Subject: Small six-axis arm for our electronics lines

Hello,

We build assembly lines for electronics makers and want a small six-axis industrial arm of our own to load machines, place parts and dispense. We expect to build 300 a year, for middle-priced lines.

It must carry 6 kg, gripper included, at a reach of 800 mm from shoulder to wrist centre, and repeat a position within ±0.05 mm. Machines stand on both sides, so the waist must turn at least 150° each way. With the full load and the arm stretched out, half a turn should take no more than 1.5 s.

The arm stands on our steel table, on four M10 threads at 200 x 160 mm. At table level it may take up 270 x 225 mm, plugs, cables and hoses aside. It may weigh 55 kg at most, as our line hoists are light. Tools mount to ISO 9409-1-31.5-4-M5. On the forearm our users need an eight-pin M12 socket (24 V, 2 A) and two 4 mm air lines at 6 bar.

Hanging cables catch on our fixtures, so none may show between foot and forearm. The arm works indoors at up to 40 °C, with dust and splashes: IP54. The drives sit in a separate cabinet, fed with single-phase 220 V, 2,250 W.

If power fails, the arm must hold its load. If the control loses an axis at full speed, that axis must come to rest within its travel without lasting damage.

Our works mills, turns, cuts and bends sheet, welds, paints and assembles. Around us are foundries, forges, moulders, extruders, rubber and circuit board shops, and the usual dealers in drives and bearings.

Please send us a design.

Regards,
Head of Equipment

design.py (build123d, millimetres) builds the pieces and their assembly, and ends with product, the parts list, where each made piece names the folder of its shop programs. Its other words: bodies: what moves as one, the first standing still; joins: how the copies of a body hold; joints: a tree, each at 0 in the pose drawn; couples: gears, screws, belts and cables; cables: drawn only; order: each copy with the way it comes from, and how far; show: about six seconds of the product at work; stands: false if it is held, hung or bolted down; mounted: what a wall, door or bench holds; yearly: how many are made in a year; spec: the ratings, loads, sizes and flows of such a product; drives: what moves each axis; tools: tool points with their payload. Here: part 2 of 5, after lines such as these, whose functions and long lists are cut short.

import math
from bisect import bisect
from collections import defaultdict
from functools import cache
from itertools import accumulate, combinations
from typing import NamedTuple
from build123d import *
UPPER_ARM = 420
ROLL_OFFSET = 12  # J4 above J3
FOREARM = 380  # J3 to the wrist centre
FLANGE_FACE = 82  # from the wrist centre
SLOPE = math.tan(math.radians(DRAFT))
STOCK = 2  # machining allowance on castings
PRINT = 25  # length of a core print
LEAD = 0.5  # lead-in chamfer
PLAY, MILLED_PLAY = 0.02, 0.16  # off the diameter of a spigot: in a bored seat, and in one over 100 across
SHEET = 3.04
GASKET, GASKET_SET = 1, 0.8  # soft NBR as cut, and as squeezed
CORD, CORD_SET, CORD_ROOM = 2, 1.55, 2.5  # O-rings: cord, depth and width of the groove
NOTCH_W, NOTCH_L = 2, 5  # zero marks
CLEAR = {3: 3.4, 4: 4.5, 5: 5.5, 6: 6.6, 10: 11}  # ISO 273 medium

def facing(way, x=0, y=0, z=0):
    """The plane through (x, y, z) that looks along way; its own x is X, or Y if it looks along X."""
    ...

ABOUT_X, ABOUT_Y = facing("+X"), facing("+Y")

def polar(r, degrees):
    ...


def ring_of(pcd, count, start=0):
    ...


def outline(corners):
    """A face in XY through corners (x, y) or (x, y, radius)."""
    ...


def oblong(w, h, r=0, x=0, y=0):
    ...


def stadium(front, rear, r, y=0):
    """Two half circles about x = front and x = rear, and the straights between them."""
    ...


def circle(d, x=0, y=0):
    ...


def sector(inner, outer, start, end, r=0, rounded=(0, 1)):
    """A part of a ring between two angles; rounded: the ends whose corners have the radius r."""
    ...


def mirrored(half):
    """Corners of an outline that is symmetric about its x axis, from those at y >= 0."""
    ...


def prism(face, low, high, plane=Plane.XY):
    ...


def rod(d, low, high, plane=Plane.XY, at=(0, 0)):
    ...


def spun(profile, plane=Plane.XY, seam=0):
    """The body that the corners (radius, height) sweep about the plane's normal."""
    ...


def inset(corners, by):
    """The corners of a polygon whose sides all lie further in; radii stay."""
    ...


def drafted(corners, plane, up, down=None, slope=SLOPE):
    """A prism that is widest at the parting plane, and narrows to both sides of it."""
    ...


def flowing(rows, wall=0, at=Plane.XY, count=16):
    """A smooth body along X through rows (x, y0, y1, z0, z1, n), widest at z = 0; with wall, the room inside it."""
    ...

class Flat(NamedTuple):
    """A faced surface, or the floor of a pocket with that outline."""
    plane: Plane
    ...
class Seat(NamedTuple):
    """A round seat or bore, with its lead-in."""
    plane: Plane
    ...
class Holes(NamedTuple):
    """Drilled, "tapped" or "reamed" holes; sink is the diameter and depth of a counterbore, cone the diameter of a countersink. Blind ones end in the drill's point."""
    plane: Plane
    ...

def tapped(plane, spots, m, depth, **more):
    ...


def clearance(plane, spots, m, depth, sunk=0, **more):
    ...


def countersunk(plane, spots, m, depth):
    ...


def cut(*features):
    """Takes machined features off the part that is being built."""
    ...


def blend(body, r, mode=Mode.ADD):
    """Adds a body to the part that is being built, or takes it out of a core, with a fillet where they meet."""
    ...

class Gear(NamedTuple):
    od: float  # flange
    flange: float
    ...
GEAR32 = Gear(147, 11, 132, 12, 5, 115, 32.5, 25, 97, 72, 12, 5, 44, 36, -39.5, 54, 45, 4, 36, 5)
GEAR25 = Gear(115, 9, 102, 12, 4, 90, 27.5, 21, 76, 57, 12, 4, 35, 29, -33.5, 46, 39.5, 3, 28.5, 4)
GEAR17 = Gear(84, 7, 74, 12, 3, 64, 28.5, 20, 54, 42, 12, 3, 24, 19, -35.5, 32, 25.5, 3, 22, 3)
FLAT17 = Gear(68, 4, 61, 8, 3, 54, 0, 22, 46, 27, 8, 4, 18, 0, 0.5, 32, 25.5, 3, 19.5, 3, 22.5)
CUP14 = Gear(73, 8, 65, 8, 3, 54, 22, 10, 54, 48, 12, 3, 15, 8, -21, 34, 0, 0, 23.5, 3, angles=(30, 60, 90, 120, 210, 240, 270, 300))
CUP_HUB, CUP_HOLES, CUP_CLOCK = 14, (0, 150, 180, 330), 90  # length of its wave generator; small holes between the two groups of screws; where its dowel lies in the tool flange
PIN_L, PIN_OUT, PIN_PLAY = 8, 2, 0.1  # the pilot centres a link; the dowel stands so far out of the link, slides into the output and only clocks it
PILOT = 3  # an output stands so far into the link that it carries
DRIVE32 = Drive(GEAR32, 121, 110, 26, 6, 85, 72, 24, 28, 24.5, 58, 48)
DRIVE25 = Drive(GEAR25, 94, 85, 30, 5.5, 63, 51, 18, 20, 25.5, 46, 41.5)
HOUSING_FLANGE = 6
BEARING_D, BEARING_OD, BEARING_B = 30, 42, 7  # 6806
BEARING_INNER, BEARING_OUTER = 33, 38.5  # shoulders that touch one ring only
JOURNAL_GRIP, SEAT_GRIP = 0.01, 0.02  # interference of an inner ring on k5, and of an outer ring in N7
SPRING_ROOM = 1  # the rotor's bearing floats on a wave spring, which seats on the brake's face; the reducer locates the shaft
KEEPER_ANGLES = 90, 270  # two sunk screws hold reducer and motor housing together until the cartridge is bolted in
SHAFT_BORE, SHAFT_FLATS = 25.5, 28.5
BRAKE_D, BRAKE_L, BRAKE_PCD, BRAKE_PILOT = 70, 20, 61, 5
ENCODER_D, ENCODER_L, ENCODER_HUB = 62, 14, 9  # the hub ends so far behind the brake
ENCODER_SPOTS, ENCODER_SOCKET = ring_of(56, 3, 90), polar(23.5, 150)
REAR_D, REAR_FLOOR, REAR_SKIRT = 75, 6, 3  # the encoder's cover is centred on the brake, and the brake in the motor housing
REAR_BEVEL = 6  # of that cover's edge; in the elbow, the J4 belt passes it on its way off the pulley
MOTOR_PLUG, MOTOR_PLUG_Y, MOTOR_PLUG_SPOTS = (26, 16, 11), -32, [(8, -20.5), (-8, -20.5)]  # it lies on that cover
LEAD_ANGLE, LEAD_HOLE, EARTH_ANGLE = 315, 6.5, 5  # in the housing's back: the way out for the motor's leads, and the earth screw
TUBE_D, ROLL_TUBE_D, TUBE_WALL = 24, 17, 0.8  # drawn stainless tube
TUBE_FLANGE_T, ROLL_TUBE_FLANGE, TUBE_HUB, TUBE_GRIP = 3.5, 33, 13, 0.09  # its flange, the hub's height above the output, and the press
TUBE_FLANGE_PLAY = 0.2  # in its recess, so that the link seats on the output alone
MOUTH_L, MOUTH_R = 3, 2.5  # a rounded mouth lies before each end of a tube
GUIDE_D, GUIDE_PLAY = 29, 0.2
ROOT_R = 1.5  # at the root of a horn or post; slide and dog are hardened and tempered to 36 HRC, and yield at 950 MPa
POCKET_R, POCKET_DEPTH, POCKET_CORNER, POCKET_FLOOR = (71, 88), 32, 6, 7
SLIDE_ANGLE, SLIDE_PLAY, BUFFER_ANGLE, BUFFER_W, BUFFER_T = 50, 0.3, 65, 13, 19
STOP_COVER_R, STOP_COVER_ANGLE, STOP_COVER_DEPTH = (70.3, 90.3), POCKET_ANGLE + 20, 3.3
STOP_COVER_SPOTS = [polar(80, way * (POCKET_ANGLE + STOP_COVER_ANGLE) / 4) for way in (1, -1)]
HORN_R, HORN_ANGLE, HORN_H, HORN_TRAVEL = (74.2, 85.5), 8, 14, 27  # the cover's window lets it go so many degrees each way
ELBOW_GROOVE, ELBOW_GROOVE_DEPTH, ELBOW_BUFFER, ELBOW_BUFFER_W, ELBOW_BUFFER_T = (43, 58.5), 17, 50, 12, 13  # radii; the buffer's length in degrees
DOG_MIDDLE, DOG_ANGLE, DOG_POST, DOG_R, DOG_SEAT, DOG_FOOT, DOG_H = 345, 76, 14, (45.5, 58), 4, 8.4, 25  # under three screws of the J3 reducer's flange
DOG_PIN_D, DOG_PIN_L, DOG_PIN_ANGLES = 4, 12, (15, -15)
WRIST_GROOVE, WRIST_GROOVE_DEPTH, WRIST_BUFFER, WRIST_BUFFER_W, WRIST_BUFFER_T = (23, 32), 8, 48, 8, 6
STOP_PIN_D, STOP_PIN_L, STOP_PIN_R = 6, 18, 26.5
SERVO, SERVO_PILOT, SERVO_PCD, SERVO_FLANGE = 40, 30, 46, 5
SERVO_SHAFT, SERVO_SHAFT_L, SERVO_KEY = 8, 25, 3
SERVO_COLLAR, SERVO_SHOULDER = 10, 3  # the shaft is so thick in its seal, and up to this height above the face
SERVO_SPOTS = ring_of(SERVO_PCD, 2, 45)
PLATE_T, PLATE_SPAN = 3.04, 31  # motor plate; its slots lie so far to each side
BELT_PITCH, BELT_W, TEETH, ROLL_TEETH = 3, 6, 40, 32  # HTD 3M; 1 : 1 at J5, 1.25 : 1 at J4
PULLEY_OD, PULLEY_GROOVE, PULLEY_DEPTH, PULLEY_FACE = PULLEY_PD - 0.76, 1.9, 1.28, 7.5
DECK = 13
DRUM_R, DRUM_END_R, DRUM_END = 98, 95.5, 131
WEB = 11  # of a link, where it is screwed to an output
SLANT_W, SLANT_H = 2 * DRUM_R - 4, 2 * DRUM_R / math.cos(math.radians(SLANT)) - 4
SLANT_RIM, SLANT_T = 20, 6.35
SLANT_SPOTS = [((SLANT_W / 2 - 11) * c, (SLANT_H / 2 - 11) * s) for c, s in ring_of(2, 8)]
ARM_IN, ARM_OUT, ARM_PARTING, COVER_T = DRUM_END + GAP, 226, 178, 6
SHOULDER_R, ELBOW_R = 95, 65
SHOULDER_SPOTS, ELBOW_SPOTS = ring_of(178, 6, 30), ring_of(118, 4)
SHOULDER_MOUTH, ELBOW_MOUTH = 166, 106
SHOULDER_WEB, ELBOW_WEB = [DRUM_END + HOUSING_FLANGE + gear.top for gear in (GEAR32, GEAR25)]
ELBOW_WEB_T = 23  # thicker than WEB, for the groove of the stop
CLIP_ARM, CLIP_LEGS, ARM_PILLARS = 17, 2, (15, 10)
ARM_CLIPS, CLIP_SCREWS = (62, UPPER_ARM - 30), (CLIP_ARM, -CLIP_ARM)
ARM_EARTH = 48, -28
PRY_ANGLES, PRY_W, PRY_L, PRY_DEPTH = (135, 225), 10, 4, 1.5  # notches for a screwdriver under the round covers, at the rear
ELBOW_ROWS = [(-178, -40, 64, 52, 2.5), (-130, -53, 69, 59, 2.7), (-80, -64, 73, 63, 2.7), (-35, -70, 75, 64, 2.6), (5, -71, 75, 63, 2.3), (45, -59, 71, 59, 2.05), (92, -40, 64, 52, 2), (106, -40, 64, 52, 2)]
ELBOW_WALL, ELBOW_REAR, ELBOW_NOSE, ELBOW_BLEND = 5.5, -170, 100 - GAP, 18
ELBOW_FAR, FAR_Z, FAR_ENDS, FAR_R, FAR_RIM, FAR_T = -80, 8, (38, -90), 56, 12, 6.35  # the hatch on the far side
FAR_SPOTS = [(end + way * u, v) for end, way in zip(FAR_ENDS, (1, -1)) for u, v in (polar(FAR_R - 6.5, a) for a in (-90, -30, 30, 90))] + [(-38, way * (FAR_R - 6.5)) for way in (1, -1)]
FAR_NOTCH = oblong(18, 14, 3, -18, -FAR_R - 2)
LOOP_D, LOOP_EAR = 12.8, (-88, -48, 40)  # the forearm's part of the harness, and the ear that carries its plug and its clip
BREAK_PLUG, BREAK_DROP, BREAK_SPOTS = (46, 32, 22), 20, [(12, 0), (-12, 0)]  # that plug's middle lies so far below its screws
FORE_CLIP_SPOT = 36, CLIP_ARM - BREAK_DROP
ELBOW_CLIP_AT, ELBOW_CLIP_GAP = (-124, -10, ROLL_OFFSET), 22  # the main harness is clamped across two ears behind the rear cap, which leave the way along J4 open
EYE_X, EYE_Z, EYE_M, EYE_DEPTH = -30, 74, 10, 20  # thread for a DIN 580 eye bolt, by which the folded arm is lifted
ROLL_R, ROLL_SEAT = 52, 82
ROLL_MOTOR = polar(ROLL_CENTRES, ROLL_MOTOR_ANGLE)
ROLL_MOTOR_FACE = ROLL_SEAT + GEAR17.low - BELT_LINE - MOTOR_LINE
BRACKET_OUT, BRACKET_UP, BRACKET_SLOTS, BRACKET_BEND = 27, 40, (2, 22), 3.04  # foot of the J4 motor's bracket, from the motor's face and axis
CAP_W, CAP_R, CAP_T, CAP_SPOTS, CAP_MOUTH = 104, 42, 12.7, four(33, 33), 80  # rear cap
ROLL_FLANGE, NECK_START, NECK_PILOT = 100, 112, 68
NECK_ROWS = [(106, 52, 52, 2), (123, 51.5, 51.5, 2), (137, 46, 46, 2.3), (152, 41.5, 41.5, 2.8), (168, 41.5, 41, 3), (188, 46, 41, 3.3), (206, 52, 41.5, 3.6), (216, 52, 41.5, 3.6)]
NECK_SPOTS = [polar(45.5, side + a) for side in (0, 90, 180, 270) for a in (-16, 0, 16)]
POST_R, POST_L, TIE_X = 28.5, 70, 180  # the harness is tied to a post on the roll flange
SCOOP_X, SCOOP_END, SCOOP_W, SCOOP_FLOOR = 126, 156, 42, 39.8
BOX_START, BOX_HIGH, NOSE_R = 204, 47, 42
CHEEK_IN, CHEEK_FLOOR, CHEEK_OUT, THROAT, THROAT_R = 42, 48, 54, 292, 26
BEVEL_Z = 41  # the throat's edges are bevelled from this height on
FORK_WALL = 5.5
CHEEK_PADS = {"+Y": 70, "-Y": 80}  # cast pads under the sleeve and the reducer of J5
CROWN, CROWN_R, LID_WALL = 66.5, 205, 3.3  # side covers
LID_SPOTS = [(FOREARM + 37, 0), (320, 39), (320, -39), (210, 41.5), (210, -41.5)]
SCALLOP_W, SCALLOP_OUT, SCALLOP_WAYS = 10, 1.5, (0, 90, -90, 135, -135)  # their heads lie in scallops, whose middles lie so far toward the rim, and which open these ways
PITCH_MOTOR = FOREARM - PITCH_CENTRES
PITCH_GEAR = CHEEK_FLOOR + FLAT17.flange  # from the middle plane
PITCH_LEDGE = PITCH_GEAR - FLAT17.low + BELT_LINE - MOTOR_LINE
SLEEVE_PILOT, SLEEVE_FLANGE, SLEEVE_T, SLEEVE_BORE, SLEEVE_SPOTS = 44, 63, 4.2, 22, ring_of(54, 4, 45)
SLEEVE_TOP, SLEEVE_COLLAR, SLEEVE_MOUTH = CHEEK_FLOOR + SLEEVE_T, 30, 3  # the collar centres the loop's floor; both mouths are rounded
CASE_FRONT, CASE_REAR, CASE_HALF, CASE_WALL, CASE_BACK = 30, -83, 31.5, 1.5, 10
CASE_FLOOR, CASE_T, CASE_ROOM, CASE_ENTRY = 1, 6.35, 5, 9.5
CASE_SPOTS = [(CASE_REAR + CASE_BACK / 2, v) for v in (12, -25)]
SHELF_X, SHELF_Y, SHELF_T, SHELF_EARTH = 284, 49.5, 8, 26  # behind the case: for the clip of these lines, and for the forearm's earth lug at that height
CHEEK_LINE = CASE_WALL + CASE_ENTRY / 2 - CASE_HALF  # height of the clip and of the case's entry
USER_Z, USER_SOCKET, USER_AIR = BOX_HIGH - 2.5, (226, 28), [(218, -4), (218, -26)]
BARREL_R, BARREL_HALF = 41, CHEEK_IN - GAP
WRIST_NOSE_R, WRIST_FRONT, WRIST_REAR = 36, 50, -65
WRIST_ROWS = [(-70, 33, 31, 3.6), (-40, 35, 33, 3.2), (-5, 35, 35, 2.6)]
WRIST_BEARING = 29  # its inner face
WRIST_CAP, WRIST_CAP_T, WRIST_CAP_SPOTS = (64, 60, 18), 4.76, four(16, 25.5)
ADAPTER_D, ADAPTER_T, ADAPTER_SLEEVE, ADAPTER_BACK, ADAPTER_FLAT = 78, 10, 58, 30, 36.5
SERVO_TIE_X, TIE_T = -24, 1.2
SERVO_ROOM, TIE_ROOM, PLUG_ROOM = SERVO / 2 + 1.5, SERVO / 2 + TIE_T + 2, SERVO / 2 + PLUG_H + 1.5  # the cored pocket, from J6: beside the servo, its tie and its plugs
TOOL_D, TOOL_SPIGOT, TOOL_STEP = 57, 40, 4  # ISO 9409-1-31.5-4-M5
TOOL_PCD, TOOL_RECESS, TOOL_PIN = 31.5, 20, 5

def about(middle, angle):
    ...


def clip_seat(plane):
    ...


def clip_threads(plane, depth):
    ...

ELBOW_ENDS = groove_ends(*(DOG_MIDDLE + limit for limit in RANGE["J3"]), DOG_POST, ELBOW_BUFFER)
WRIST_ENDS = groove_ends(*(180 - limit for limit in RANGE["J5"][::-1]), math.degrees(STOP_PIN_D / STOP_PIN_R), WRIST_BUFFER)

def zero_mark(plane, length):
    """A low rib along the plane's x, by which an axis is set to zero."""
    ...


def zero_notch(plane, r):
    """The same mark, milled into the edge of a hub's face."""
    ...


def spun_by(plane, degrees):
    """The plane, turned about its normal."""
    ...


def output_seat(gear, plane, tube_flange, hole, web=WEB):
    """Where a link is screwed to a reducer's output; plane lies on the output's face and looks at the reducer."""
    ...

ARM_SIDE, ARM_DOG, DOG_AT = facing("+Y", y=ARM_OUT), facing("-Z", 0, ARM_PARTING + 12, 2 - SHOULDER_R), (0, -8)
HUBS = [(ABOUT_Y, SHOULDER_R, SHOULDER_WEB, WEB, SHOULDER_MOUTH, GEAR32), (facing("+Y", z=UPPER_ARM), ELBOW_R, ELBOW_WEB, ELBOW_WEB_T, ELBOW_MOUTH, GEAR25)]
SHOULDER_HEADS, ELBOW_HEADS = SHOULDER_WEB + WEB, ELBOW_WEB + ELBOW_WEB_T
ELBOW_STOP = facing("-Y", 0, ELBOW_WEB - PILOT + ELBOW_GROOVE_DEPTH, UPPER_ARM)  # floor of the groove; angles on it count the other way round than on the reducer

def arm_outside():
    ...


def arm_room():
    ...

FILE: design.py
ARM = dict(
    inside=Flat(facing("-Y", y=ARM_IN), oblong(220, 640, 0, 0, UPPER_ARM / 2)),
    outside=Flat(ARM_SIDE, oblong(220, 640, 0, 0, -UPPER_ARM / 2)),
    skirt=Seat(facing("-Y", 0, ARM_IN, UPPER_ARM), GEAR25.od + 3, ELBOW_WEB - PILOT - ARM_IN),
    **{"shoulder_" + name: f for name, f in output_seat(GEAR32, facing("-Y", y=SHOULDER_WEB), DRIVE32.tube_flange, 50).items()},
    **{"elbow_" + name: f for name, f in output_seat(GEAR25, facing("-Y", 0, ELBOW_WEB, UPPER_ARM), DRIVE25.tube_flange, 39, ELBOW_WEB_T).items() if name != "shoulder"},
    groove=Flat(ELBOW_STOP, sector(*ELBOW_GROOVE, -ELBOW_ENDS[1], -ELBOW_ENDS[0], POCKET_CORNER), ELBOW_GROOVE_DEPTH + 1),
    shoulder_mouth=Seat(ARM_SIDE, SHOULDER_MOUTH, 15, 1),
    elbow_mouth=Seat(facing("+Y", 0, ARM_OUT, UPPER_ARM), ELBOW_MOUTH, 15, 1),
    shoulder_heads=Seat(facing("+Y", y=SHOULDER_HEADS), SHOULDER_MOUTH - 8, 0.001, 0, 5),
    elbow_heads=Seat(facing("+Y", 0, ELBOW_HEADS, UPPER_ARM), ELBOW_MOUTH - 2, 0.001, 0, 5),
    shoulder_cover=tapped(ARM_SIDE, SHOULDER_SPOTS, 4, 9),
    elbow_cover=tapped(facing("+Y", 0, ARM_OUT, UPPER_ARM), ELBOW_SPOTS, 4, 9),
    clips=tapped(facing("+Y", y=SHOULDER_HEADS), [(x, -ARM_CLIPS[0]) for x in CLIP_SCREWS], 4, WEB + 2 * STOCK + 2, through=True),
    elbow_clips=tapped(facing("-Y", y=ELBOW_WEB), [(x, ARM_CLIPS[1]) for x in CLIP_SCREWS], 4, ELBOW_WEB_T + STOCK, through=True, sink=(5, ELBOW_WEB_T / 2)),
    earth=tapped(facing("+Y", y=SHOULDER_HEADS), [ARM_EARTH], 4, WEB + 2 * STOCK + 2, through=True),
    **{f"pry {r} {angle}": Flat(spun_by(plane.offset(ARM_OUT - PRY_DEPTH), angle), oblong(PRY_W, PRY_W, 3.5, r - PRY_L + PRY_W / 2), PRY_DEPTH + 1) for plane, r, *_ in HUBS for angle in PRY_ANGLES},
    shoulder_mark=zero_notch(facing("-Y", y=ARM_IN), SHOULDER_R),
    elbow_mark=zero_notch(facing("-Y", 0, ARM_IN, UPPER_ARM), ELBOW_R),
    dog=Flat(ARM_DOG, oblong(70, 44, 0)),
    dog_hole=tapped(ARM_DOG, [DOG_AT], 6, 6.5))


def make_upper_arm():
    with BuildPart() as arm:
        add(arm_outside())
        add(arm_room(), mode=Mode.SUBTRACT)
        cut(*ARM.values())
    return arm.part


def elbow_body(wall):
    return flowing([(x, low, high, -half, half, n) for x, low, high, half, n in ELBOW_ROWS], wall, Plane.XZ, 20)


ROLL_AXIS, ELBOW_SIDE = facing("+X", z=ROLL_OFFSET), facing("-Y", 0, ELBOW_FAR, FAR_Z)
ELBOW_PAD = facing("-Y", ROLL_MOTOR_FACE + BRACKET_UP, ROLL_MOTOR[0] - BRACKET_OUT, ROLL_OFFSET + ROLL_MOTOR[1])
ELBOW_EAR, ELBOW_EYE, ELBOW_CLIP = facing("-Y", *LOOP_EAR), facing("+Z", EYE_X, 0, EYE_Z), spun_by(facing("-X", *ELBOW_CLIP_AT), 90)


def elbow_drum(y):
    return ELBOW_R + (DRUM_END - y) * SLOPE


@cache
def elbow_outside():
    lean = STOCK + ROLL_R * SLOPE
    with BuildPart() as elbow:
        add(elbow_body(0))
        blend(spun([(0, 5), (elbow_drum(5), 5), (ELBOW_R, DRUM_END + STOCK), (0, DRUM_END + STOCK)], ABOUT_Y, 90), ELBOW_BLEND)
        add(Solid.make_loft([ELBOW_SIDE.offset(h) * stadium(*FAR_ENDS, FAR_R - h * SLOPE).outer_wire() for h in (ELBOW_FAR + 5, STOCK)], ruled=True))
        add(drafted([(ELBOW_REAR - lean, -90), (ELBOW_NOSE + lean, -90), (ELBOW_NOSE + lean, 90), (ELBOW_REAR - lean, 90)], Plane.XZ, 140), mode=Mode.INTERSECT)
        add(drafted([(71, 55), (94, 55), (94, 65, 2), (80, 75, 2), (71, 75, 2)], Plane.XZ, 7, slope=0.1))  # lug on the nose
        add(zero_mark(Plane((ELBOW_NOSE - 7, ROLL_R, ROLL_OFFSET), (1, 0, 0), (0, 1, 0)), 12))
    return elbow.part


@cache
def elbow_room():
    wall, bore = ELBOW_WALL + 1, DRIVE25.sleeve / 2 - STOCK
    with BuildPart() as room:
        add(elbow_body(ELBOW_WALL))
        blend(spun([(0, 10), (elbow_drum(10) - wall, 10), (ELBOW_R - wall, DRUM_END - DECK - 4, 5), (bore, DRUM_END - DECK, 2), (bore, DRUM_END + PRINT), (0, DRUM_END + PRINT)], ABOUT_Y, 90), ELBOW_BLEND + ELBOW_WALL)  # the wall stays even round the drum's root
        add(prism(stadium(*FAR_ENDS, FAR_R - ELBOW_WALL), ELBOW_FAR + 5, -FAR_RIM, ELBOW_SIDE))
        add(prism(oblong(400, 200), ELBOW_REAR + 11, ROLL_SEAT - 10, ROLL_AXIS), mode=Mode.INTERSECT)
        add(prism(stadium(*FAR_ENDS, FAR_R - FAR_RIM), -30, PRINT, ELBOW_SIDE))
        add(spun([(0, 60), (GEAR17.body / 2 - STOCK, 60), (GEAR17.body / 2 - STOCK, ROLL_SEAT + STOCK), (GEAR17.od / 2 - 0.5, ROLL_SEAT + STOCK), (GEAR17.od / 2 - 0.5, ELBOW_NOSE + PRINT), (0, ELBOW_NOSE + PRINT)], ROLL_AXIS))
        add(rod(CAP_MOUTH, ELBOW_REAR - PRINT, ELBOW_REAR + 15, ROLL_AXIS))
        add(prism(oblong(30, 30, 4, 8, sum(BRACKET_SLOTS) / 2), -10, STOCK, ELBOW_PAD), mode=Mode.SUBTRACT)  # pad for the motor's bracket
        add(prism(oblong(62, 40, 4, 12, 11), -7, STOCK, ELBOW_EAR), mode=Mode.SUBTRACT)  # ear for the harness plug
        add([prism(oblong(60, 16, 7, way * (ELBOW_CLIP_GAP / 2 + 30)), -8, STOCK, ELBOW_CLIP) for way in (1, -1)], mode=Mode.SUBTRACT)  # ears for the harness clip
        add(spun([(0, -EYE_DEPTH - 9), (9, -EYE_DEPTH - 9, 4), (13, 0), (0, 0)], ELBOW_EYE), mode=Mode.SUBTRACT)  # boss that keeps the eye's thread blind
    return room.part


ELBOW_END, ELBOW_FRONT, ELBOW_BACK = facing("+Y", y=DRUM_END), ROLL_AXIS.offset(ELBOW_NOSE), facing("-X", ELBOW_REAR, 0, ROLL_OFFSET)
ELBOW = dict(
    end=Flat(ELBOW_END, circle(150)),
    bore=Seat(ELBOW_END, DRIVE25.sleeve, DECK + 2),
    gear_screws=tapped(ELBOW_END, GEAR25.flange_spots, GEAR25.m, DECK + 3, through=True),
    mark=zero_notch(ELBOW_END, ELBOW_R),
    side=Flat(ELBOW_SIDE, stadium(*FAR_ENDS, FAR_R + 6)),
    side_screws=tapped(ELBOW_SIDE, FAR_SPOTS, 4, 8),
    notch=Flat(ELBOW_SIDE.offset(-8), FAR_NOTCH, 9),
    pad=Flat(ELBOW_PAD, outline([(-20, -9, 6), (1.5, -9, 6), (9, -2.2, 6), (9, 35, 6), (-20, 35, 6)]), STOCK + 1),
    pad_screws=tapped(ELBOW_PAD, [(0, v) for v in BRACKET_SLOTS], 4, 10, through=True),
    ear=Flat(ELBOW_EAR, oblong(68, 22, 6, 12, -4), STOCK + 1),
    ear_screws=tapped(ELBOW_EAR, [*BREAK_SPOTS, FORE_CLIP_SPOT], 4, 7.5, through=True),
    clip_seat=clip_seat(ELBOW_CLIP),
    clip=clip_threads(ELBOW_CLIP, 8.5),
    eye=tapped(ELBOW_EYE, [(0, 0)], EYE_M, EYE_DEPTH, sink=(25, 0), above=3),
    front=Flat(ELBOW_FRONT, circle(130)),
    recess=Seat(ELBOW_FRONT, GEAR17.od + 3, ELBOW_NOSE - ROLL_SEAT),
    roll_bore=Seat(ROLL_AXIS.offset(ROLL_SEAT), GEAR17.body, 11),
    roll_screws=tapped(ROLL_AXIS.offset(ROLL_SEAT), GEAR17.flange_spots, GEAR17.m, 11, through=True),
    back=Flat(ELBOW_BACK, circle(140)),
    cap_screws=tapped(ELBOW_BACK, CAP_SPOTS, 4, 8))


def make_elbow_housing():
    with BuildPart() as elbow:
        add(elbow_outside())
        add(elbow_room(), mode=Mode.SUBTRACT)
        cut(*ELBOW.values())
    return elbow.part


def fork_side(less=0, start=BOX_START, corner=4):
    """The fork as seen from the side, less so much all round: x and z."""
    r = NOSE_R - less
    tilt = math.asin((BOX_HIGH - NOSE_R) / (FOREARM - BOX_START))
    high = lambda x: r / math.cos(tilt) + (FOREARM - x) * math.tan(tilt)
    return outline(mirrored([(start + less, high(start + less), corner), (FOREARM + r, high(FOREARM + r), r)]))


def fork_gap(less=0):
    return [(470, CHEEK_IN - less), (THROAT + less, CHEEK_IN - less, THROAT_R), (THROAT + less, less - CHEEK_IN, THROAT_R), (470, less - CHEEK_IN)]


def throat_bevel(way, rise=6):
    """What a chamfer mill takes off the throat's upper or lower edge."""
    flared = lambda by: outline([(x, y, *(v + by for v in r)) for x, y, *r in inset(fork_gap(), -by)]).outer_wire()
    return Solid.make_loft([Pos(0, 0, way * (BEVEL_Z + by)) * flared(by) for by in (-1, rise)], ruled=True)


def neck(wall):
    return flowing([(x, -w, w, -h, h, n) for x, w, h, n in NECK_ROWS], wall)


@cache
def forearm_outside():
    lean = STOCK + ROLL_R * SLOPE
    side, gap = CHEEK_OUT + lean, fork_gap(lean)
    with BuildPart() as forearm:
        add(neck(0))
        add(drafted([(NECK_START - lean, -70), (230, -70), (230, 70), (NECK_START - lean, 70)], Plane.XY, 60), mode=Mode.INTERSECT)
        with BuildPart():
            add(prism(fork_side(start=BOX_START - 5), -70, 70, Plane.XZ))
            add(drafted([(BOX_START - 1, -side), (470, -side), *gap[::-1], (470, side), (BOX_START - 1, side)], Plane.XY, 50), mode=Mode.INTERSECT)
        add(zero_mark(Plane((NECK_START + 5, ROLL_R - 0.2, 0), (1, 0, 0), (0, 1, 0)), 7))
    return forearm.part


@cache
def forearm_room():
    with BuildPart() as room:
        add(spun([(0, NECK_START - PRINT), (NECK_PILOT / 2 - STOCK, NECK_START - PRINT), (NECK_PILOT / 2 - STOCK, NECK_START + 8), (35, NECK_START + 14), (35, BOX_START + 12), (0, BOX_START + 12)], ABOUT_X))
        with BuildPart():
            with BuildSketch(Plane.XZ):
                add(fork_side(FORK_WALL, corner=8))
                with Locations(*LID_SPOTS):
                    Circle(5, mode=Mode.SUBTRACT)
            extrude(amount=CHEEK_OUT + PRINT, both=True)
            add(prism(outline(inset(fork_gap(), -(CHEEK_FLOOR - CHEEK_IN))), -60, 60), mode=Mode.SUBTRACT)
            for way, d in CHEEK_PADS.items():  # stock for the seats at J5
                add(rod(d, CHEEK_IN, CHEEK_FLOOR + 1.5, facing(way, FOREARM)), mode=Mode.SUBTRACT)
            add(prism(oblong(44, 75, 6, USER_SOCKET[0] - 10, 2.5), USER_Z - 8, BOX_HIGH), mode=Mode.SUBTRACT)  # pad for the threads of socket and unions
            add([prism(oblong(24, 2 * BOX_HIGH, 0, 5), -SHELF_T, STOCK, FORK_SHELF), prism(oblong(CASE_BACK + 3, 2 * CASE_HALF + 2, 4, CASE_SPOTS[0][0]), -10, STOCK, CASE_SEAT)], mode=Mode.SUBTRACT)  # shelf, and a boss for the loop's case
            for z in (1, -1):  # ledges for the motor plate
                add(prism(oblong(22, 24, 5, PITCH_MOTOR, z * (PLATE_SPAN + 6)), PITCH_LEDGE - 9, PITCH_LEDGE + STOCK, Plane.XZ), mode=Mode.SUBTRACT)
        add(rod(SLEEVE_PILOT - 2 * STOCK, -CHEEK_OUT, CHEEK_OUT, facing("+Y", FOREARM)))
    return room.part


FORK_NEAR, FORK_FAR = facing("+Y", y=CHEEK_OUT), facing("-Y", y=-CHEEK_OUT)
NEAR_SEAT, FAR_SEAT = facing("+Y", FOREARM, CHEEK_FLOOR), facing("-Y", FOREARM, -CHEEK_FLOOR)
FORK_BACK, FORK_TOP, FORK_LEDGE = facing("-X", NECK_START), facing("+Z", z=USER_Z), facing("-Y", PITCH_MOTOR, -PITCH_LEDGE)
FORK_SHELF, CASE_SEAT = facing("+Y", SHELF_X, SHELF_Y), facing("+Y", FOREARM, SLEEVE_TOP)
SCOOP = oblong(SCOOP_END - SCOOP_X, SCOOP_W, 4, (SCOOP_X + SCOOP_END) / 2)

FORK = dict(
    back=Flat(FORK_BACK, circle(130)),
    pilot=Seat(FORK_BACK, NECK_PILOT, 15),
    near=Flat(FORK_NEAR, oblong(260, 120, 0, 310)),
    far=Flat(FORK_FAR, oblong(260, 120, 0, 310)),
    gap=Flat(facing("+Z", z=-60), outline(fork_gap()), 120),
    **{"scoop " + way: Flat(facing(way).offset(SCOOP_FLOOR), SCOOP, 16) for way in ("+Y", "-Y", "+Z", "-Z")},
    neck_screws=clearance(FORK_BACK, NECK_SPOTS, 4, SCOOP_X - NECK_START),
    sleeve_seat=Seat(NEAR_SEAT, SLEEVE_FLANGE + 2, 0.001, 0, 7),
    sleeve_bore=Seat(NEAR_SEAT, SLEEVE_PILOT, 10),
    sleeve_screws=tapped(NEAR_SEAT, SLEEVE_SPOTS, 3, CHEEK_FLOOR - CHEEK_IN, through=True),
    stop_pin=Holes(NEAR_SEAT, [(-STOP_PIN_R, 0)], STOP_PIN_D + PIN_PLAY, CHEEK_FLOOR - CHEEK_IN, through=True),
    case_seat=Flat(CASE_SEAT, oblong(2 * CASE_BACK, 2 * CASE_HALF + 7, 6, CASE_SPOTS[0][0]), STOCK + 1),
    case_screws=tapped(CASE_SEAT, CASE_SPOTS, 3, 7),
    shelf=Flat(FORK_SHELF, oblong(20, 70, 6, -1), STOCK + 1),
    clip=tapped(FORK_SHELF, [(0, -CHEEK_LINE - CLIP_ARM)], 4, SHELF_T + 0.5, through=True),
    earth=tapped(FORK_SHELF, [(0, -SHELF_EARTH)], 4, SHELF_T + 0.5, through=True),
    mark=Flat(spun_by(facing("+Z", FOREARM, -CHEEK_FLOOR, NOSE_R - 1), 90), oblong(16, NOTCH_W), 2),  # zero of J5, across the far cheek
    gear_seat=Seat(FAR_SEAT, FLAT17.od + 1, 0.001, 0, 7),
    gear_bore=Seat(FAR_SEAT, FLAT17.body, 10),
    gear_screws=tapped(FAR_SEAT, FLAT17.flange_spots, FLAT17.m, CHEEK_FLOOR - CHEEK_IN, through=True),
    ledges=Flat(FORK_LEDGE, oblong(40, 2 * PLATE_SPAN + 14, 6), 4),
    ledge_screws=tapped(FORK_LEDGE, [(0, PLATE_SPAN), (0, -PLATE_SPAN)], 4, 9, through=True),
    near_screws=tapped(FORK_NEAR, LID_SPOTS, 3, 7),
    far_screws=tapped(FORK_FAR, LID_SPOTS, 3, 7),
    socket=tapped(FORK_TOP, [USER_SOCKET], 16, 9, pitch=1.5, through=True, sink=(22, 0), above=4),
    air=tapped(FORK_TOP, USER_AIR, 10, 9, pitch=1, through=True, sink=(16, 0), above=4))


def make_forearm():
    with BuildPart() as forearm:
        add(forearm_outside())
        add(forearm_room(), mode=Mode.SUBTRACT)
        cut(*FORK.values())
        add([throat_bevel(way) for way in (1, -1)], mode=Mode.SUBTRACT)
    return forearm.part


LID_RIM, LID_GRIP = CHEEK_OUT + GASKET_SET, 3
SCALLOPS = [Plane(ABOUT_Y.location * Pos(*spot) * Rot(0, 0, way) * Pos(SCALLOP_OUT, 0)) for spot, way in zip(LID_SPOTS, SCALLOP_WAYS)]


def lid_shell(less, low):
    """The forearm's crowned side cover, less so much all round."""
    with BuildPart() as lid:
        add(Solid.make_loft([ABOUT_Y.offset(y) * fork_side(less + (y - LID_RIM) * 0.08, corner=5).outer_wire() for y in (low, CROWN + 1)], ruled=True))
        add(rod(2 * (CROWN_R - min(less, LID_WALL)), 190, 440, facing("+X", 0, CROWN - CROWN_R)), mode=Mode.INTERSECT)
        fillet(lid.faces().sort_by(Axis.Y)[-1].edges(), 1.5 if less else 4.5)
    return lid.part


def lid_outside():
    return lid_shell(0, LID_RIM - STOCK)


def lid_room():
    with BuildPart() as room:
        add(lid_shell(4.5, LID_RIM - STOCK - 1))
        for plane in SCALLOPS:  # bosses for the screws
            add(spun([(0, LID_RIM - 4), (6.8, LID_RIM - 4), (7.7, CROWN), (0, CROWN)], plane), mode=Mode.SUBTRACT)
    return room.part


LID_SCALLOPS = [Flat(plane.offset(LID_RIM + LID_GRIP), stadium(SCALLOP_W, 0, SCALLOP_W / 2), CROWN - LID_RIM - LID_GRIP + 1) for plane in SCALLOPS]
LID = dict(
    rim=Flat(facing("-Y", y=LID_RIM), oblong(260, 120, 0, 310)),
    screws=clearance(facing("+Y", y=LID_RIM + LID_GRIP), LID_SPOTS, 3, LID_GRIP + STOCK))


def make_forearm_cover():
    with BuildPart() as lid:
        add(lid_outside())
        add(lid_room(), mode=Mode.SUBTRACT)
        cut(*LID_SCALLOPS, *LID.values())
    return lid.part


@cache
def wrist_outside():
    lean = STOCK + BARREL_R * SLOPE
    side, front, rear = BARREL_HALF + lean, WRIST_FRONT + lean, WRIST_REAR - lean
    with BuildPart() as wrist:
        add(rod(2 * BARREL_R, -50, 50, ABOUT_Y))
        blend(rod(2 * WRIST_NOSE_R, 5, 60, ABOUT_X), 5)
        add(flowing([(x, -w, w, -h, h, n) for x, w, h, n in WRIST_ROWS], count=6))
        add(drafted([(rear, -side), (front, -side), (front, side), (rear, side)], Plane.XY, 50), mode=Mode.INTERSECT)
    return wrist.part


@cache
def wrist_room():
    with BuildPart() as room:
        for half, r, start in ((SERVO_ROOM, 4, WRIST_REAR - PRINT), (TIE_ROOM, 6, SERVO_TIE_X - 8)):
            add(prism(outline(mirrored([(PLUG_ROOM, half, 1.5 * r), (-half, half, r)])), start, ADAPTER_BACK + 2, ABOUT_X))
        add(rod(ADAPTER_SLEEVE - 2 * STOCK, ADAPTER_BACK, WRIST_FRONT + PRINT, ABOUT_X))
        add(rod(BEARING_OUTER - 2 * STOCK, 20, BARREL_HALF + PRINT, ABOUT_Y))
        add(rod(FLAT17.output - 2 * STOCK, -BARREL_HALF - PRINT, FLAT17.top - PITCH_GEAR - STOCK, ABOUT_Y))
        add(rod(2 * BARREL_R - 14, -21, 25, ABOUT_Y))
        add(rod(12, -BARREL_HALF, 0, ABOUT_Y))
    return room.part


WRIST_NEAR, WRIST_FAR, WRIST_WEB = facing("+Y", y=BARREL_HALF), facing("-Y", y=-BARREL_HALF), FLAT17.top - PITCH_GEAR
WRIST_NOSE, WRIST_BACK, WRIST_GRIP = facing("+X", WRIST_FRONT), facing("-X", WRIST_REAR), 4
WRIST = dict(
    near=Flat(WRIST_NEAR, circle(100)),
    bearing=Seat(WRIST_NEAR, BEARING_OD - SEAT_GRIP, BARREL_HALF - WRIST_BEARING),
    lip=Seat(WRIST_NEAR, BEARING_OUTER, BARREL_HALF - 24, 0),
    groove=Flat(WRIST_NEAR.offset(-WRIST_GROOVE_DEPTH), sector(*WRIST_GROOVE, *WRIST_ENDS, 3.3), WRIST_GROOVE_DEPTH + 1),
    far=Flat(WRIST_FAR, circle(100)),
    mark=zero_notch(spun_by(WRIST_FAR, 90), BARREL_R),
    recess=Seat(WRIST_FAR, FLAT17.body + 2, BARREL_HALF + WRIST_WEB - 2.5),
    pilot=Seat(facing("-Y", y=WRIST_WEB - 2.5), FLAT17.output, 2.5),
    screws=Holes(facing("+Y", y=WRIST_WEB + WRIST_GRIP), FLAT17.output_spots, CLEAR[4], WRIST_GRIP + 1, through=True, sink=(7.6, 0), above=6),
    pin=FLAT17.pin_hole(facing("-Y", y=WRIST_WEB), -WRIST_WEB - SERVO_ROOM + 1),
    nose=Flat(WRIST_NOSE, circle(90)),
    bore=Seat(WRIST_NOSE, ADAPTER_SLEEVE, WRIST_FRONT - ADAPTER_BACK + 0.5),
    nose_screws=tapped(WRIST_NOSE, CUP14.flange_spots, CUP14.m, 8),
    back=Flat(WRIST_BACK, circle(100)),
    cap_screws=tapped(WRIST_BACK, WRIST_CAP_SPOTS, 3, 7))


def make_wrist_body():
    with BuildPart() as wrist:
        add(wrist_outside())
        add(wrist_room(), mode=Mode.SUBTRACT)
        cut(*WRIST.values())
    return wrist.part


# ---- turned pieces: a profile of (radius, z) or (radius, z, corner radius), then what is drilled and milled
def turned(profile, *features):
    with BuildPart() as piece:
        with BuildSketch(Plane.XZ):
            add(outline(profile))
        revolve(axis=Axis.Z)
        cut(*features)
    return piece.part


def broken(r, z, dr, dz, size=LEAD):
    """A chamfered corner at (r, z): first the point on the face, dr to the side, then the one on the round, dz along it."""
    return [(r + dr * size, z), (r, z + dz * size)]


def motor_housing_profile(d):
    body, stator, sleeve, flange = d.gear.body / 2, d.stator / 2 + 0.025, (d.sleeve - (MILLED_PLAY if d.sleeve > 100 else PLAY)) / 2, d.gear.od / 2
    seat, brake, rear = (BEARING_OD + PLAY) / 2, BRAKE_D / 2, d.back - BRAKE_PILOT  # the bearing slides in its seat
    step, rim, wall, slim = -d.gear.depth - 1, d.stack_top - d.stack, d.bearing + BEARING_B, min(d.stator / 2 + 4.5, sleeve - 0.5)
    return [(body + CORD_ROOM, 0), *broken(flange, 0, -1, -1), *broken(flange, -HOUSING_FLANGE, -1, 1)[::-1], (sleeve, -HOUSING_FLANGE), (sleeve, step - 3), (slim, step - 4 - (sleeve - slim)),
            *broken(slim, rear, -1, 1)[::-1], *broken(brake, rear, 1, 1), (brake, d.back), (seat, d.back), *broken(seat, wall, 1, -1)[::-1],
            (stator - 1.2, wall), (stator - 1.2, rim), (stator, rim), *broken(stator, step, 1, -1)[::-1], (body, step), *broken(body, -CORD_SET, 1, -1, 0.3)[::-1], (body + CORD_ROOM, -CORD_SET)]


def behind(spots):
    """The same places on a plane that looks down."""
    return [(x, -y) for x, y in spots]


def keeper_spots(g):
    return [polar(g.pcd / 2, angle) for angle in KEEPER_ANGLES]


def motor_housing_holes(d):
    back, rim = facing("-Z", z=d.back), facing("-Z", z=d.back - BRAKE_PILOT)
    return dict(flange=clearance(Plane.XY, d.gear.flange_spots, d.gear.m, HOUSING_FLANGE),
                keepers=tapped(Plane.XY, keeper_spots(d.gear), 3, HOUSING_FLANGE, through=True),
                brake=tapped(back, ring_of(BRAKE_PCD, 3, 90), 3, BEARING_B + SPRING_ROOM, through=True),
                leads=Holes(rim, behind([polar(d.lead_r, LEAD_ANGLE)]), LEAD_HOLE, d.winding_end - rim.origin.Z),
                earth=tapped(rim, behind([polar(d.lead_r, EARTH_ANGLE)]), 4, 9))


def make_motor_housing_32():
    return turned(motor_housing_profile(DRIVE32), *motor_housing_holes(DRIVE32).values())


def make_motor_housing_25():
    return turned(motor_housing_profile(DRIVE25), *motor_housing_holes(DRIVE25).values())


def rotor_shaft_profile(d):
    low, seat, journal, bore = d.gear.low, (d.rotor - 0.03) / 2, (BEARING_D + JOURNAL_GRIP) / 2, SHAFT_BORE / 2
    tail = BEARING_D / 2 - 0.03  # the bearing slides over it
    top, collar, end = low + PILOT, d.stack_top + 2, d.brake_end - ENCODER_HUB
    floor, lower, upper = d.relief
    relief = [(seat, upper), (floor / 2, upper), (floor / 2, lower), (seat, lower)]
    return [*broken(d.gear.input / 2, top, 1, -1)[::-1], *broken(seat + 2, top, -1, -1), (seat + 2, collar), (seat, collar), *relief, *broken(seat, d.hub_end, -1, 1)[::-1], (BEARING_INNER / 2, d.hub_end),
            (BEARING_INNER / 2, d.bearing + BEARING_B), (journal, d.bearing + BEARING_B), (journal, d.bearing), (tail, d.bearing - 1), *broken(tail, end, -1, 1)[::-1], *broken(bore, end, 1, 1), *broken(bore, low, 1, -1)[::-1], (d.gear.input / 2, low)]


def rotor_shaft_cuts(d):
    flats = facing("-Z", z=d.back)
    return dict(screws=clearance(facing("+Z", z=d.gear.low), d.gear.input_spots, d.gear.in_m, d.hub),
                **{f"flat {k}": Flat(flats, oblong(30, 8, 0, 0, side * (SHAFT_FLATS / 2 + 4 - PLAY / 2)), 40) for k, side in enumerate((1, -1))})


def make_rotor_shaft_32():
    return turned(rotor_shaft_profile(DRIVE32), *rotor_shaft_cuts(DRIVE32).values())


def make_rotor_shaft_25():
    return turned(rotor_shaft_profile(DRIVE25), *rotor_shaft_cuts(DRIVE25).values())


REAR_TOP = REAR_FLOOR + ENCODER_L - 0.3  # from the cover's outer face; it bears on the encoder, not on the brake
REAR_PROFILE = [*broken(GUIDE_D / 2, 0, 1, 1)[::-1], *broken(REAR_D / 2, 0, -1, 1, REAR_BEVEL), (REAR_D / 2, REAR_TOP + REAR_SKIRT), *broken(BRAKE_D / 2, REAR_TOP + REAR_SKIRT, 1, -1), (BRAKE_D / 2, REAR_TOP),
                *broken(ENCODER_D / 2, REAR_TOP, 1, -1), (ENCODER_D / 2, REAR_FLOOR), (GUIDE_D / 2, REAR_FLOOR)]
REAR_HOLES = dict(screws=clearance(facing("-Z"), behind(ENCODER_SPOTS), 3, REAR_FLOOR), socket=Holes(facing("-Z"), behind([ENCODER_SOCKET]), 12, REAR_FLOOR, through=True),
                  plug=tapped(facing("-Z"), behind(MOTOR_PLUG_SPOTS), 3, REAR_FLOOR, through=True))


def make_encoder_cover():
    """Centres the encoder's stator and the cable tube's guide, and carries the motor's plug."""
    return turned(REAR_PROFILE, *REAR_HOLES.values())


class Tube(NamedTuple):
    """Keeps the harness off a spinning bore, which it clears by 0.75 a side or more. It is pressed into a flange that is shut in between the output and the link, and centred by the link."""
    gear: Gear
    flange: float
    d: float
    low: float

    @property
    def high(self):
        return self.gear.top + TUBE_HUB - MOUTH_L

    @property
    def bore(self):
        return self.d - 2 * TUBE_WALL


TUBES = {32: Tube(GEAR32, DRIVE32.tube_flange, TUBE_D, DRIVE32.rear + 0.4), 25: Tube(GEAR25, DRIVE25.tube_flange, TUBE_D, DRIVE25.rear + 0.4), 17: Tube(GEAR17, ROLL_TUBE_FLANGE, ROLL_TUBE_D, GEAR17.low - 13)}


def sawn_tube(t):
    with BuildPart() as tube:
        with BuildSketch(Plane.XY.offset(t.low)):
            Circle(t.d / 2)
            Circle(t.bore / 2, mode=Mode.SUBTRACT)
        extrude(amount=t.high - t.low)
    return tube.part


def make_cable_tube_32():
    return sawn_tube(TUBES[32])


def make_cable_tube_25():
    return sawn_tube(TUBES[25])


def make_cable_tube_17():
    return sawn_tube(TUBES[17])


def tube_flange_profile(t):
    low, rim, seat, hub = t.gear.top, (t.flange - PLAY) / 2, (t.d - TUBE_GRIP) / 2, t.d / 2 + 3
    top, under, relief = low + TUBE_FLANGE_T - TUBE_FLANGE_PLAY, low + 1.7, t.gear.shaft / 2 + 1.2
    return [(relief, low), (rim, low), *broken(rim, top, -1, -1)[::-1], (hub, top), *broken(hub, low + TUBE_HUB, -1, -1, 0.3)[::-1], (t.bore / 2, low + TUBE_HUB, MOUTH_R), (t.bore / 2, t.high), (seat, t.high),
            *broken(seat, under, 1, 1)[::-1], (relief, under)]


def make_tube_flange_32():
    return turned(tube_flange_profile(TUBES[32]))


def make_tube_flange_25():
    return turned(tube_flange_profile(TUBES[25]))


def make_tube_flange_17():
    return turned(tube_flange_profile(TUBES[17]))


def mouth_profile(t, outside, seat, length):
    """An acetal ring that takes a tube's free end from above z = 0, and rounds its edge below; outside: corners from the mouth's rim up."""
    return [(t.bore / 2, -MOUTH_L, MOUTH_R), *outside, *broken(seat / 2, length, 1, -1), (seat / 2, 0), (t.bore / 2, 0)]


GUIDE_PROFILE = mouth_profile(TUBES[32], [*broken(GUIDE_D / 2 + 1.5, -MOUTH_L, -1, 1), (GUIDE_D / 2 + 1.5, 0), (GUIDE_D / 2 + 0.04, 0), *broken(GUIDE_D / 2 + 0.04, REAR_FLOOR - 0.5, -1, -1)[::-1]], TUBE_D + GUIDE_PLAY, REAR_FLOOR - 0.5)
ROLL_MOUTH_PROFILE = mouth_profile(TUBES[17], [*broken(ROLL_TUBE_D / 2 + 2.5, -MOUTH_L, -1, 1, 0.3), (ROLL_TUBE_D / 2 + 2.5, 4)], ROLL_TUBE_D - 0.1, 4)


def make_tube_guide():
    """Pressed into the encoder's cover: holds the cable tube's free end off the rotor shaft."""
    return turned(GUIDE_PROFILE)


def make_tube_mouth():
    return turned(ROLL_MOUTH_PROFILE)


COVER_SPIGOT, COVER_GROOVE = 7, 2.3


def round_cover_profile(r, mouth):
    spigot = mouth / 2 - 0.05
    groove = [(spigot, -COVER_GROOVE), (mouth / 2 - CORD_SET, -COVER_GROOVE), (mouth / 2 - CORD_SET, -COVER_GROOVE - CORD_ROOM), (spigot, -COVER_GROOVE - CORD_ROOM)]
    return [(0, COVER_T), *broken(r, COVER_T, -1, -1, 0.8), *broken(r, 0, -1, 1)[::-1], (spigot, 0), *groove, *broken(spigot, -COVER_SPIGOT, -1, 1)[::-1], (spigot - 5, -COVER_SPIGOT), (spigot - 5, COVER_T - 3.5), (0, COVER_T - 3.5)]


def round_cover_holes(spots):
    return clearance(Plane.XY.offset(COVER_T), spots, 4, COVER_T, 4)


SHOULDER_COVER = round_cover_profile(SHOULDER_R, SHOULDER_MOUTH), round_cover_holes(SHOULDER_SPOTS)
ELBOW_COVER = round_cover_profile(ELBOW_R, ELBOW_MOUTH), round_cover_holes(ELBOW_SPOTS)


def make_shoulder_cover():
    return turned(*SHOULDER_COVER)


def make_elbow_cover():
    return turned(*ELBOW_COVER)


ROLL_OUTPUT, ROLL_GRIP = ROLL_SEAT + GEAR17.top, 7
ROLL_FLANGE_PROFILE = [*broken(ROLL_R, ROLL_FLANGE, -1, 1), *broken(ROLL_R, NECK_START, -1, -1, 0.3)[::-1], ((NECK_PILOT - PLAY) / 2, NECK_START), *broken((NECK_PILOT - PLAY) / 2, NECK_START + PILOT, -1, -1)[::-1],
                       (24.5, NECK_START + PILOT), (24.5, ROLL_OUTPUT + ROLL_GRIP), *broken(12, ROLL_OUTPUT + ROLL_GRIP, 1, -1), (12, ROLL_OUTPUT + TUBE_FLANGE_T), (ROLL_TUBE_FLANGE / 2, ROLL_OUTPUT + TUBE_FLANGE_T),
                       *broken(ROLL_TUBE_FLANGE / 2, ROLL_OUTPUT, 1, 1)[::-1], (GEAR17.output / 2, ROLL_OUTPUT), *broken(GEAR17.output / 2, ROLL_FLANGE, 1, 1)[::-1]]
ROLL_FLANGE_HOLES = dict(screws=clearance(facing("-Z", z=ROLL_OUTPUT), GEAR17.output_spots, 3, ROLL_GRIP), pin=GEAR17.pin_hole(facing("-Z", z=ROLL_OUTPUT), ROLL_GRIP),
                         neck=tapped(facing("-Z", z=ROLL_FLANGE), NECK_SPOTS, 4, NECK_START - ROLL_FLANGE, through=True), post=tapped(Plane.XY.offset(NECK_START + PILOT), [(POST_R, 0)], 4, 9.5))
ROLL_MARK = Flat(Plane((ROLL_R - 0.6, 0, (ROLL_FLANGE + NECK_START) / 2), (0, 0, 1), (1, 0, 0)), oblong(NECK_START - ROLL_FLANGE + 4, NOTCH_W), 1.6)  # zero of J4, across the rim


def make_roll_flange():
    return turned(ROLL_FLANGE_PROFILE, *ROLL_FLANGE_HOLES.values(), ROLL_MARK)


PULLEY_TOP, PULLEY_GRIP = 1 + PULLEY_FACE, 5
PULLEY_PROFILE = [(16, PULLEY_TOP), (PULLEY_OD / 2, PULLEY_TOP), (PULLEY_OD / 2, 1), (PULLEY_OD / 2 + 0.9, 1), *broken(PULLEY_OD / 2 + 0.9, -1.5, -1, 1, 0.3)[::-1], *broken(GEAR17.input / 2, -1.5, 1, 1, 0.3), (GEAR17.input / 2, 0),
                  (GEAR17.bore / 2, 0), (GEAR17.bore / 2, PULLEY_GRIP), (16, PULLEY_GRIP)]
PULLEY_SCREWS = clearance(Plane.XY.offset(PULLEY_GRIP), GEAR17.input_spots, 3, PULLEY_GRIP)
GROOVE_ROOT = PULLEY_OD / 2 - PULLEY_DEPTH + PULLEY_GROOVE / 2  # centre of a groove's round bottom
GROOVE_ANGLES = [(k + 0.5) * 360 / TEETH for k in range(TEETH)]


def smaller_by(teeth):
    """How much less the radius of a pulley with so many teeth is."""
    return (TEETH - teeth) * BELT_PITCH / (2 * math.pi)


def grooves(low, high, teeth=TEETH):
    root = GROOVE_ROOT - smaller_by(teeth)
    groove = prism(outline(mirrored([(root + 2, PULLEY_GROOVE / 2), (root - PULLEY_GROOVE / 2, PULLEY_GROOVE / 2, PULLEY_GROOVE / 2)])), low, high)
    return [groove.rotate(Axis.Z, (k + 0.5) * 360 / teeth) for k in range(teeth)]


def make_driven_pulley():
    with BuildPart() as pulley:
        add(turned(PULLEY_PROFILE, PULLEY_SCREWS))
        add(grooves(1, PULLEY_TOP), mode=Mode.SUBTRACT)
    return pulley.part


SEAL_D, SEAL_B = 32, 4
SLEEVE_END, SLEEVE_JOURNAL = SLEEVE_TOP + CASE_FLOOR, BEARING_D - PLAY
SLEEVE_STEP = WRIST_BEARING + BEARING_B + 0.5  # clear of the inner ring, which floats; the reducer locates the wrist
SLEEVE_PROFILE = [(SLEEVE_BORE / 2, SLEEVE_END, SLEEVE_MOUTH), *broken(SLEEVE_COLLAR / 2, SLEEVE_END, -1, -1, 0.3), (SLEEVE_COLLAR / 2, SLEEVE_TOP),
                  *broken(SLEEVE_FLANGE / 2, SLEEVE_TOP, -1, -1), (SLEEVE_FLANGE / 2, CHEEK_FLOOR), ((SLEEVE_PILOT - PLAY) / 2, CHEEK_FLOOR),
                  *broken((SLEEVE_PILOT - PLAY) / 2, CHEEK_IN + 0.2, -1, 1)[::-1], (SEAL_D / 2, CHEEK_IN + 0.2), *broken(SEAL_D / 2, SLEEVE_STEP, -1, 1, 0.3)[::-1], (SLEEVE_JOURNAL / 2, SLEEVE_STEP),
                  *broken(SLEEVE_JOURNAL / 2, WRIST_BEARING, -1, 1)[::-1], (SLEEVE_BORE / 2, WRIST_BEARING, SLEEVE_MOUTH)]
SLEEVE_SCREWS = countersunk(Plane.XY.offset(SLEEVE_TOP), SLEEVE_SPOTS, 3, SLEEVE_T)
SLEEVE_PIN = Holes(Plane.XY.offset(SLEEVE_TOP), [(-STOP_PIN_R, 0)], STOP_PIN_D - PLAY, SLEEVE_T, "reamed", True)  # the stop pin of J5 is pressed in


def make_support_sleeve():
    return turned(SLEEVE_PROFILE, SLEEVE_SCREWS, SLEEVE_PIN)


ADAPTER_FACE = WRIST_FRONT + ADAPTER_T
ADAPTER_FLOOR = ADAPTER_FACE - CUP14.depth - 0.5
ADAPTER_PROFILE = [(CUP14.body / 2 + CORD_ROOM, ADAPTER_FACE), *broken(ADAPTER_D / 2, ADAPTER_FACE, -1, -1, 1), *broken(ADAPTER_D / 2, WRIST_FRONT, -1, 1, 1.5)[::-1], ((ADAPTER_SLEEVE - PLAY) / 2, WRIST_FRONT),
                   *broken((ADAPTER_SLEEVE - PLAY) / 2, ADAPTER_BACK, -1, 1)[::-1], *broken(SERVO_PILOT / 2, ADAPTER_BACK, 1, 1), (SERVO_PILOT / 2, ADAPTER_FLOOR), (CUP14.body / 2, ADAPTER_FLOOR),
                   *broken(CUP14.body / 2, ADAPTER_FACE - CORD_SET, 1, -1, 0.3)[::-1], (CUP14.body / 2 + CORD_ROOM, ADAPTER_FACE - CORD_SET)]
ADAPTER_HOLES = dict(flange=clearance(Plane.XY.offset(ADAPTER_FACE), CUP14.flange_spots, 3, ADAPTER_T), motor=tapped(Plane.XY.offset(ADAPTER_FLOOR), SERVO_SPOTS, 4, ADAPTER_FLOOR - ADAPTER_BACK, through=True))
ADAPTER_MARK = zero_notch(spun_by(Plane.XY.offset(ADAPTER_FACE), 180), ADAPTER_D / 2)  # opposite a notch of the tool flange, when its pin hole is up
ADAPTER_CHIN = Flat(Plane.XY.offset(WRIST_FRONT - 0.5), oblong(40, 8, 0, 0, -ADAPTER_FLAT - 4), ADAPTER_T + 1)  # the flat under the ring


def make_wrist_adapter():
    return turned(ADAPTER_PROFILE, *ADAPTER_HOLES.values(), ADAPTER_MARK, ADAPTER_CHIN)


# The wave generator of J6 is clamped between a spacer on the servo shaft's shoulder and a cap on its end
WAVE_LOW, WAVE_R, WAVE_BORE = ADAPTER_FACE + CUP14.low - ADAPTER_BACK, CUP14.shaft / 2, SERVO_SHAFT + 0.1
WAVE_HIGH, SHAFT_CAP_TOP, SHAFT_CAP_FLOOR = WAVE_LOW + CUP_HUB, SERVO_SHAFT_L + 3, SERVO_SHAFT_L + 0.4
SHAFT_SPACER_PROFILE = [*broken(WAVE_BORE / 2, SERVO_SHOULDER, 1, 1, 0.2)[::-1], *broken(WAVE_R, SERVO_SHOULDER, -1, 1, 0.3), *broken(WAVE_R, WAVE_LOW, -1, -1, 0.3)[::-1], *broken(WAVE_BORE / 2, WAVE_LOW, 1, -1, 0.2)]
SHAFT_SPACER_SLOT = Flat(Plane.XY.offset(SERVO_SHOULDER - 0.3), oblong(4, SERVO_KEY + 1.2, 1.3, SERVO_SHAFT / 2 - 0.3), WAVE_LOW - SERVO_SHOULDER + 0.3)  # it goes on over the key
KEY_RELIEF_D, KEY_RELIEF_FLOOR = 11.5, WAVE_HIGH + 0.5  # the cap clears the key's end, and bears on the generator's hub alone
SHAFT_CAP_PROFILE = [(0, SHAFT_CAP_FLOOR), (WAVE_BORE / 2, SHAFT_CAP_FLOOR), (WAVE_BORE / 2, KEY_RELIEF_FLOOR), (KEY_RELIEF_D / 2, KEY_RELIEF_FLOOR), (KEY_RELIEF_D / 2, WAVE_HIGH),
                     *broken(WAVE_R, WAVE_HIGH, -1, 1, 0.3), *broken(WAVE_R, SHAFT_CAP_TOP, -1, -1)[::-1], (0, SHAFT_CAP_TOP)]
SHAFT_CAP_SCREW = countersunk(Plane.XY.offset(SHAFT_CAP_TOP), [(0, 0)], 3, SHAFT_CAP_TOP - SHAFT_CAP_FLOOR)


def make_shaft_spacer():
    return turned(SHAFT_SPACER_PROFILE, SHAFT_SPACER_SLOT)


def make_shaft_cap():
    return turned(SHAFT_CAP_PROFILE, SHAFT_CAP_SCREW)


TOOL_BACK, TOOL_RIM = ADAPTER_FACE + CUP14.top, FLANGE_FACE - TOOL_STEP
TOOL_PROFILE = [(0, FLANGE_FACE - 6), (TOOL_RECESS / 2, FLANGE_FACE - 6), *broken(TOOL_RECESS / 2, FLANGE_FACE, 1, -1)[::-1], *broken(TOOL_SPIGOT / 2, FLANGE_FACE, -1, -1), (TOOL_SPIGOT / 2, TOOL_RIM), *broken(TOOL_D / 2, TOOL_RIM, -1, -1),
                (TOOL_D / 2, TOOL_BACK - 1.5), *broken(CUP14.output / 2, TOOL_BACK - 1.5, 1, 1, 0.3), (CUP14.output / 2, TOOL_BACK), (0, TOOL_BACK)]
TOOL = dict(  # ISO 9409-1-31.5-4-M5
    screws=clearance(Plane.XY.offset(TOOL_RIM), CUP14.output_spots, 3, TOOL_RIM - TOOL_BACK, 3.2),
    threads=tapped(Plane.XY.offset(FLANGE_FACE), ring_of(TOOL_PCD, 4, 45), 5, FLANGE_FACE - TOOL_BACK, through=True),
    pin=Holes(Plane.XY.offset(FLANGE_FACE), [(0, TOOL_PCD / 2)], TOOL_PIN, 7, "reamed"),
    dowel=CUP14.pin_hole(spun_by(Plane.XY.offset(TOOL_RIM), CUP_CLOCK), TOOL_RIM - TOOL_BACK))
TOOL_NOTCHES = [Flat(spun_by(Plane.XY.offset(TOOL_RIM - 4), angle), oblong(12, 5, 2.5, -TOOL_D / 2 - 3)) for angle in (0, 180)]


def make_tool_flange():
    return turned(TOOL_PROFILE, *TOOL.values(), *TOOL_NOTCHES)


# ---- pieces of the hard stops, about their joint's axis.
SLIDE, SLIDE_TOP = sector(POCKET_R[0] + SLIDE_PLAY, POCKET_R[1] - SLIDE_PLAY, *about(0, SLIDE_ANGLE), 1), -STOP_COVER_DEPTH - SLIDE_PLAY
HORN = sector(*HORN_R, *about(0, HORN_ANGLE), 1)


def make_stop_slide():
    with BuildPart() as slide:
        extrude(Plane.XY.offset(-POCKET_DEPTH) * SLIDE, POCKET_DEPTH + SLIDE_TOP)
        blend(prism(HORN, SLIDE_TOP - 1, HORN_H), ROOT_R)
    return slide.part


STOP_COVER = sector(*STOP_COVER_R, *about(0, STOP_COVER_ANGLE), POCKET_CORNER), [sector(HORN_R[0] - 1, HORN_R[1] + 1, *about(0, HORN_ANGLE + 2 * HORN_TRAVEL), 2)], SHEET
STOP_COVER_SCREWS = countersunk(Plane.XY.offset(SHEET), STOP_COVER_SPOTS, 3, SHEET)


def make_stop_cover():
    with BuildPart() as cover:
        add(flat_piece(*STOP_COVER))
        cut(STOP_COVER_SCREWS)
    return cover.part


DOG = sector(*DOG_R, *about(0, DOG_ANGLE), 1)

DOG_SCREWS = clearance(Plane.XY.offset(DOG_FOOT), [polar(GEAR25.pcd / 2, k * 360 / GEAR25.screws) for k in (-1, 0, 1)], GEAR25.m, DOG_FOOT, DOG_FOOT - DOG_SEAT, above=DOG_H - DOG_FOOT)
DOG_PINS = Holes(Plane.XY.offset(DOG_FOOT), [polar(GEAR25.pcd / 2, angle) for angle in DOG_PIN_ANGLES], DOG_PIN_D + PIN_PLAY, DOG_FOOT, through=True)


def make_stop_dog():
    with BuildPart() as dog:
        extrude(DOG, DOG_FOOT)
        extrude(sector(*DOG_R, *about(0, DOG_POST)), DOG_H)
        fillet(dog.edges().filter_by(GeomType.LINE).filter_by(Plane.XY).filter_by_position(Axis.Z, DOG_FOOT - 1, DOG_FOOT + 1).sort_by(Axis.X)[-2:], ROOT_R)
        cut(DOG_SCREWS, DOG_PINS)
    return dog.part


def buffer_shape(outer, width, angle, corner):
    """It lies with its rounded end at angle 0."""
    return sector(outer - width, outer, 0, angle, corner, (0,))


BUFFERS = {"Stop buffer": (buffer_shape(POCKET_R[1], BUFFER_W, BUFFER_ANGLE, POCKET_CORNER), BUFFER_T), "Elbow buffer": (buffer_shape(ELBOW_GROOVE[1], ELBOW_BUFFER_W, ELBOW_BUFFER, 5.9), ELBOW_BUFFER_T),
           "Wrist buffer": (buffer_shape(WRIST_GROOVE[1] - 0.5, WRIST_BUFFER_W, WRIST_BUFFER, 2.8), WRIST_BUFFER_T)}


def buffer(shape, thickness):
    with BuildPart() as block:
        extrude(shape, thickness)
    return block.part


def make_stop_buffer():
    return buffer(*BUFFERS["Stop buffer"])


def make_elbow_buffer():
    return buffer(*BUFFERS["Elbow buffer"])


def make_wrist_buffer():
    return buffer(*BUFFERS["Wrist buffer"])


# ---- milled covers
TURRET_COVER_EDGE = 3
TURRET_COVER_SCREWS = clearance(Plane.XY.offset(SLANT_T), SLANT_SPOTS, 4, SLANT_T, 4)


def make_turret_cover():
    with BuildPart() as cover:
        with BuildSketch():
            Ellipse(SLANT_W / 2, SLANT_H / 2)
        extrude(amount=SLANT_T)
        fillet(cover.edges().group_by(Axis.Z)[-1], TURRET_COVER_EDGE)
        cut(TURRET_COVER_SCREWS)
    return cover.part


FAR_EDGE = 2
FAR_SCREWS = clearance(Plane.XY.offset(FAR_T), FAR_SPOTS, 4, FAR_T, 4)
FAR_CUTS = dict(hollow=Flat(facing("-Z", z=FAR_T - 3), stadium(*FAR_ENDS, FAR_R - FAR_RIM - 1), FAR_T), notch=Flat(Plane.XY, FAR_NOTCH, FAR_T), screws=FAR_SCREWS)


def make_elbow_side_cover():
    with BuildPart() as cover:
        with BuildSketch():
            add(stadium(*FAR_ENDS, FAR_R))
        extrude(amount=FAR_T)
        fillet(cover.edges().group_by(Axis.Z)[-1], FAR_EDGE)
        cut(*FAR_CUTS.values())
    return cover.part


CAP_EDGE, CAP_GRIP = 8, 5
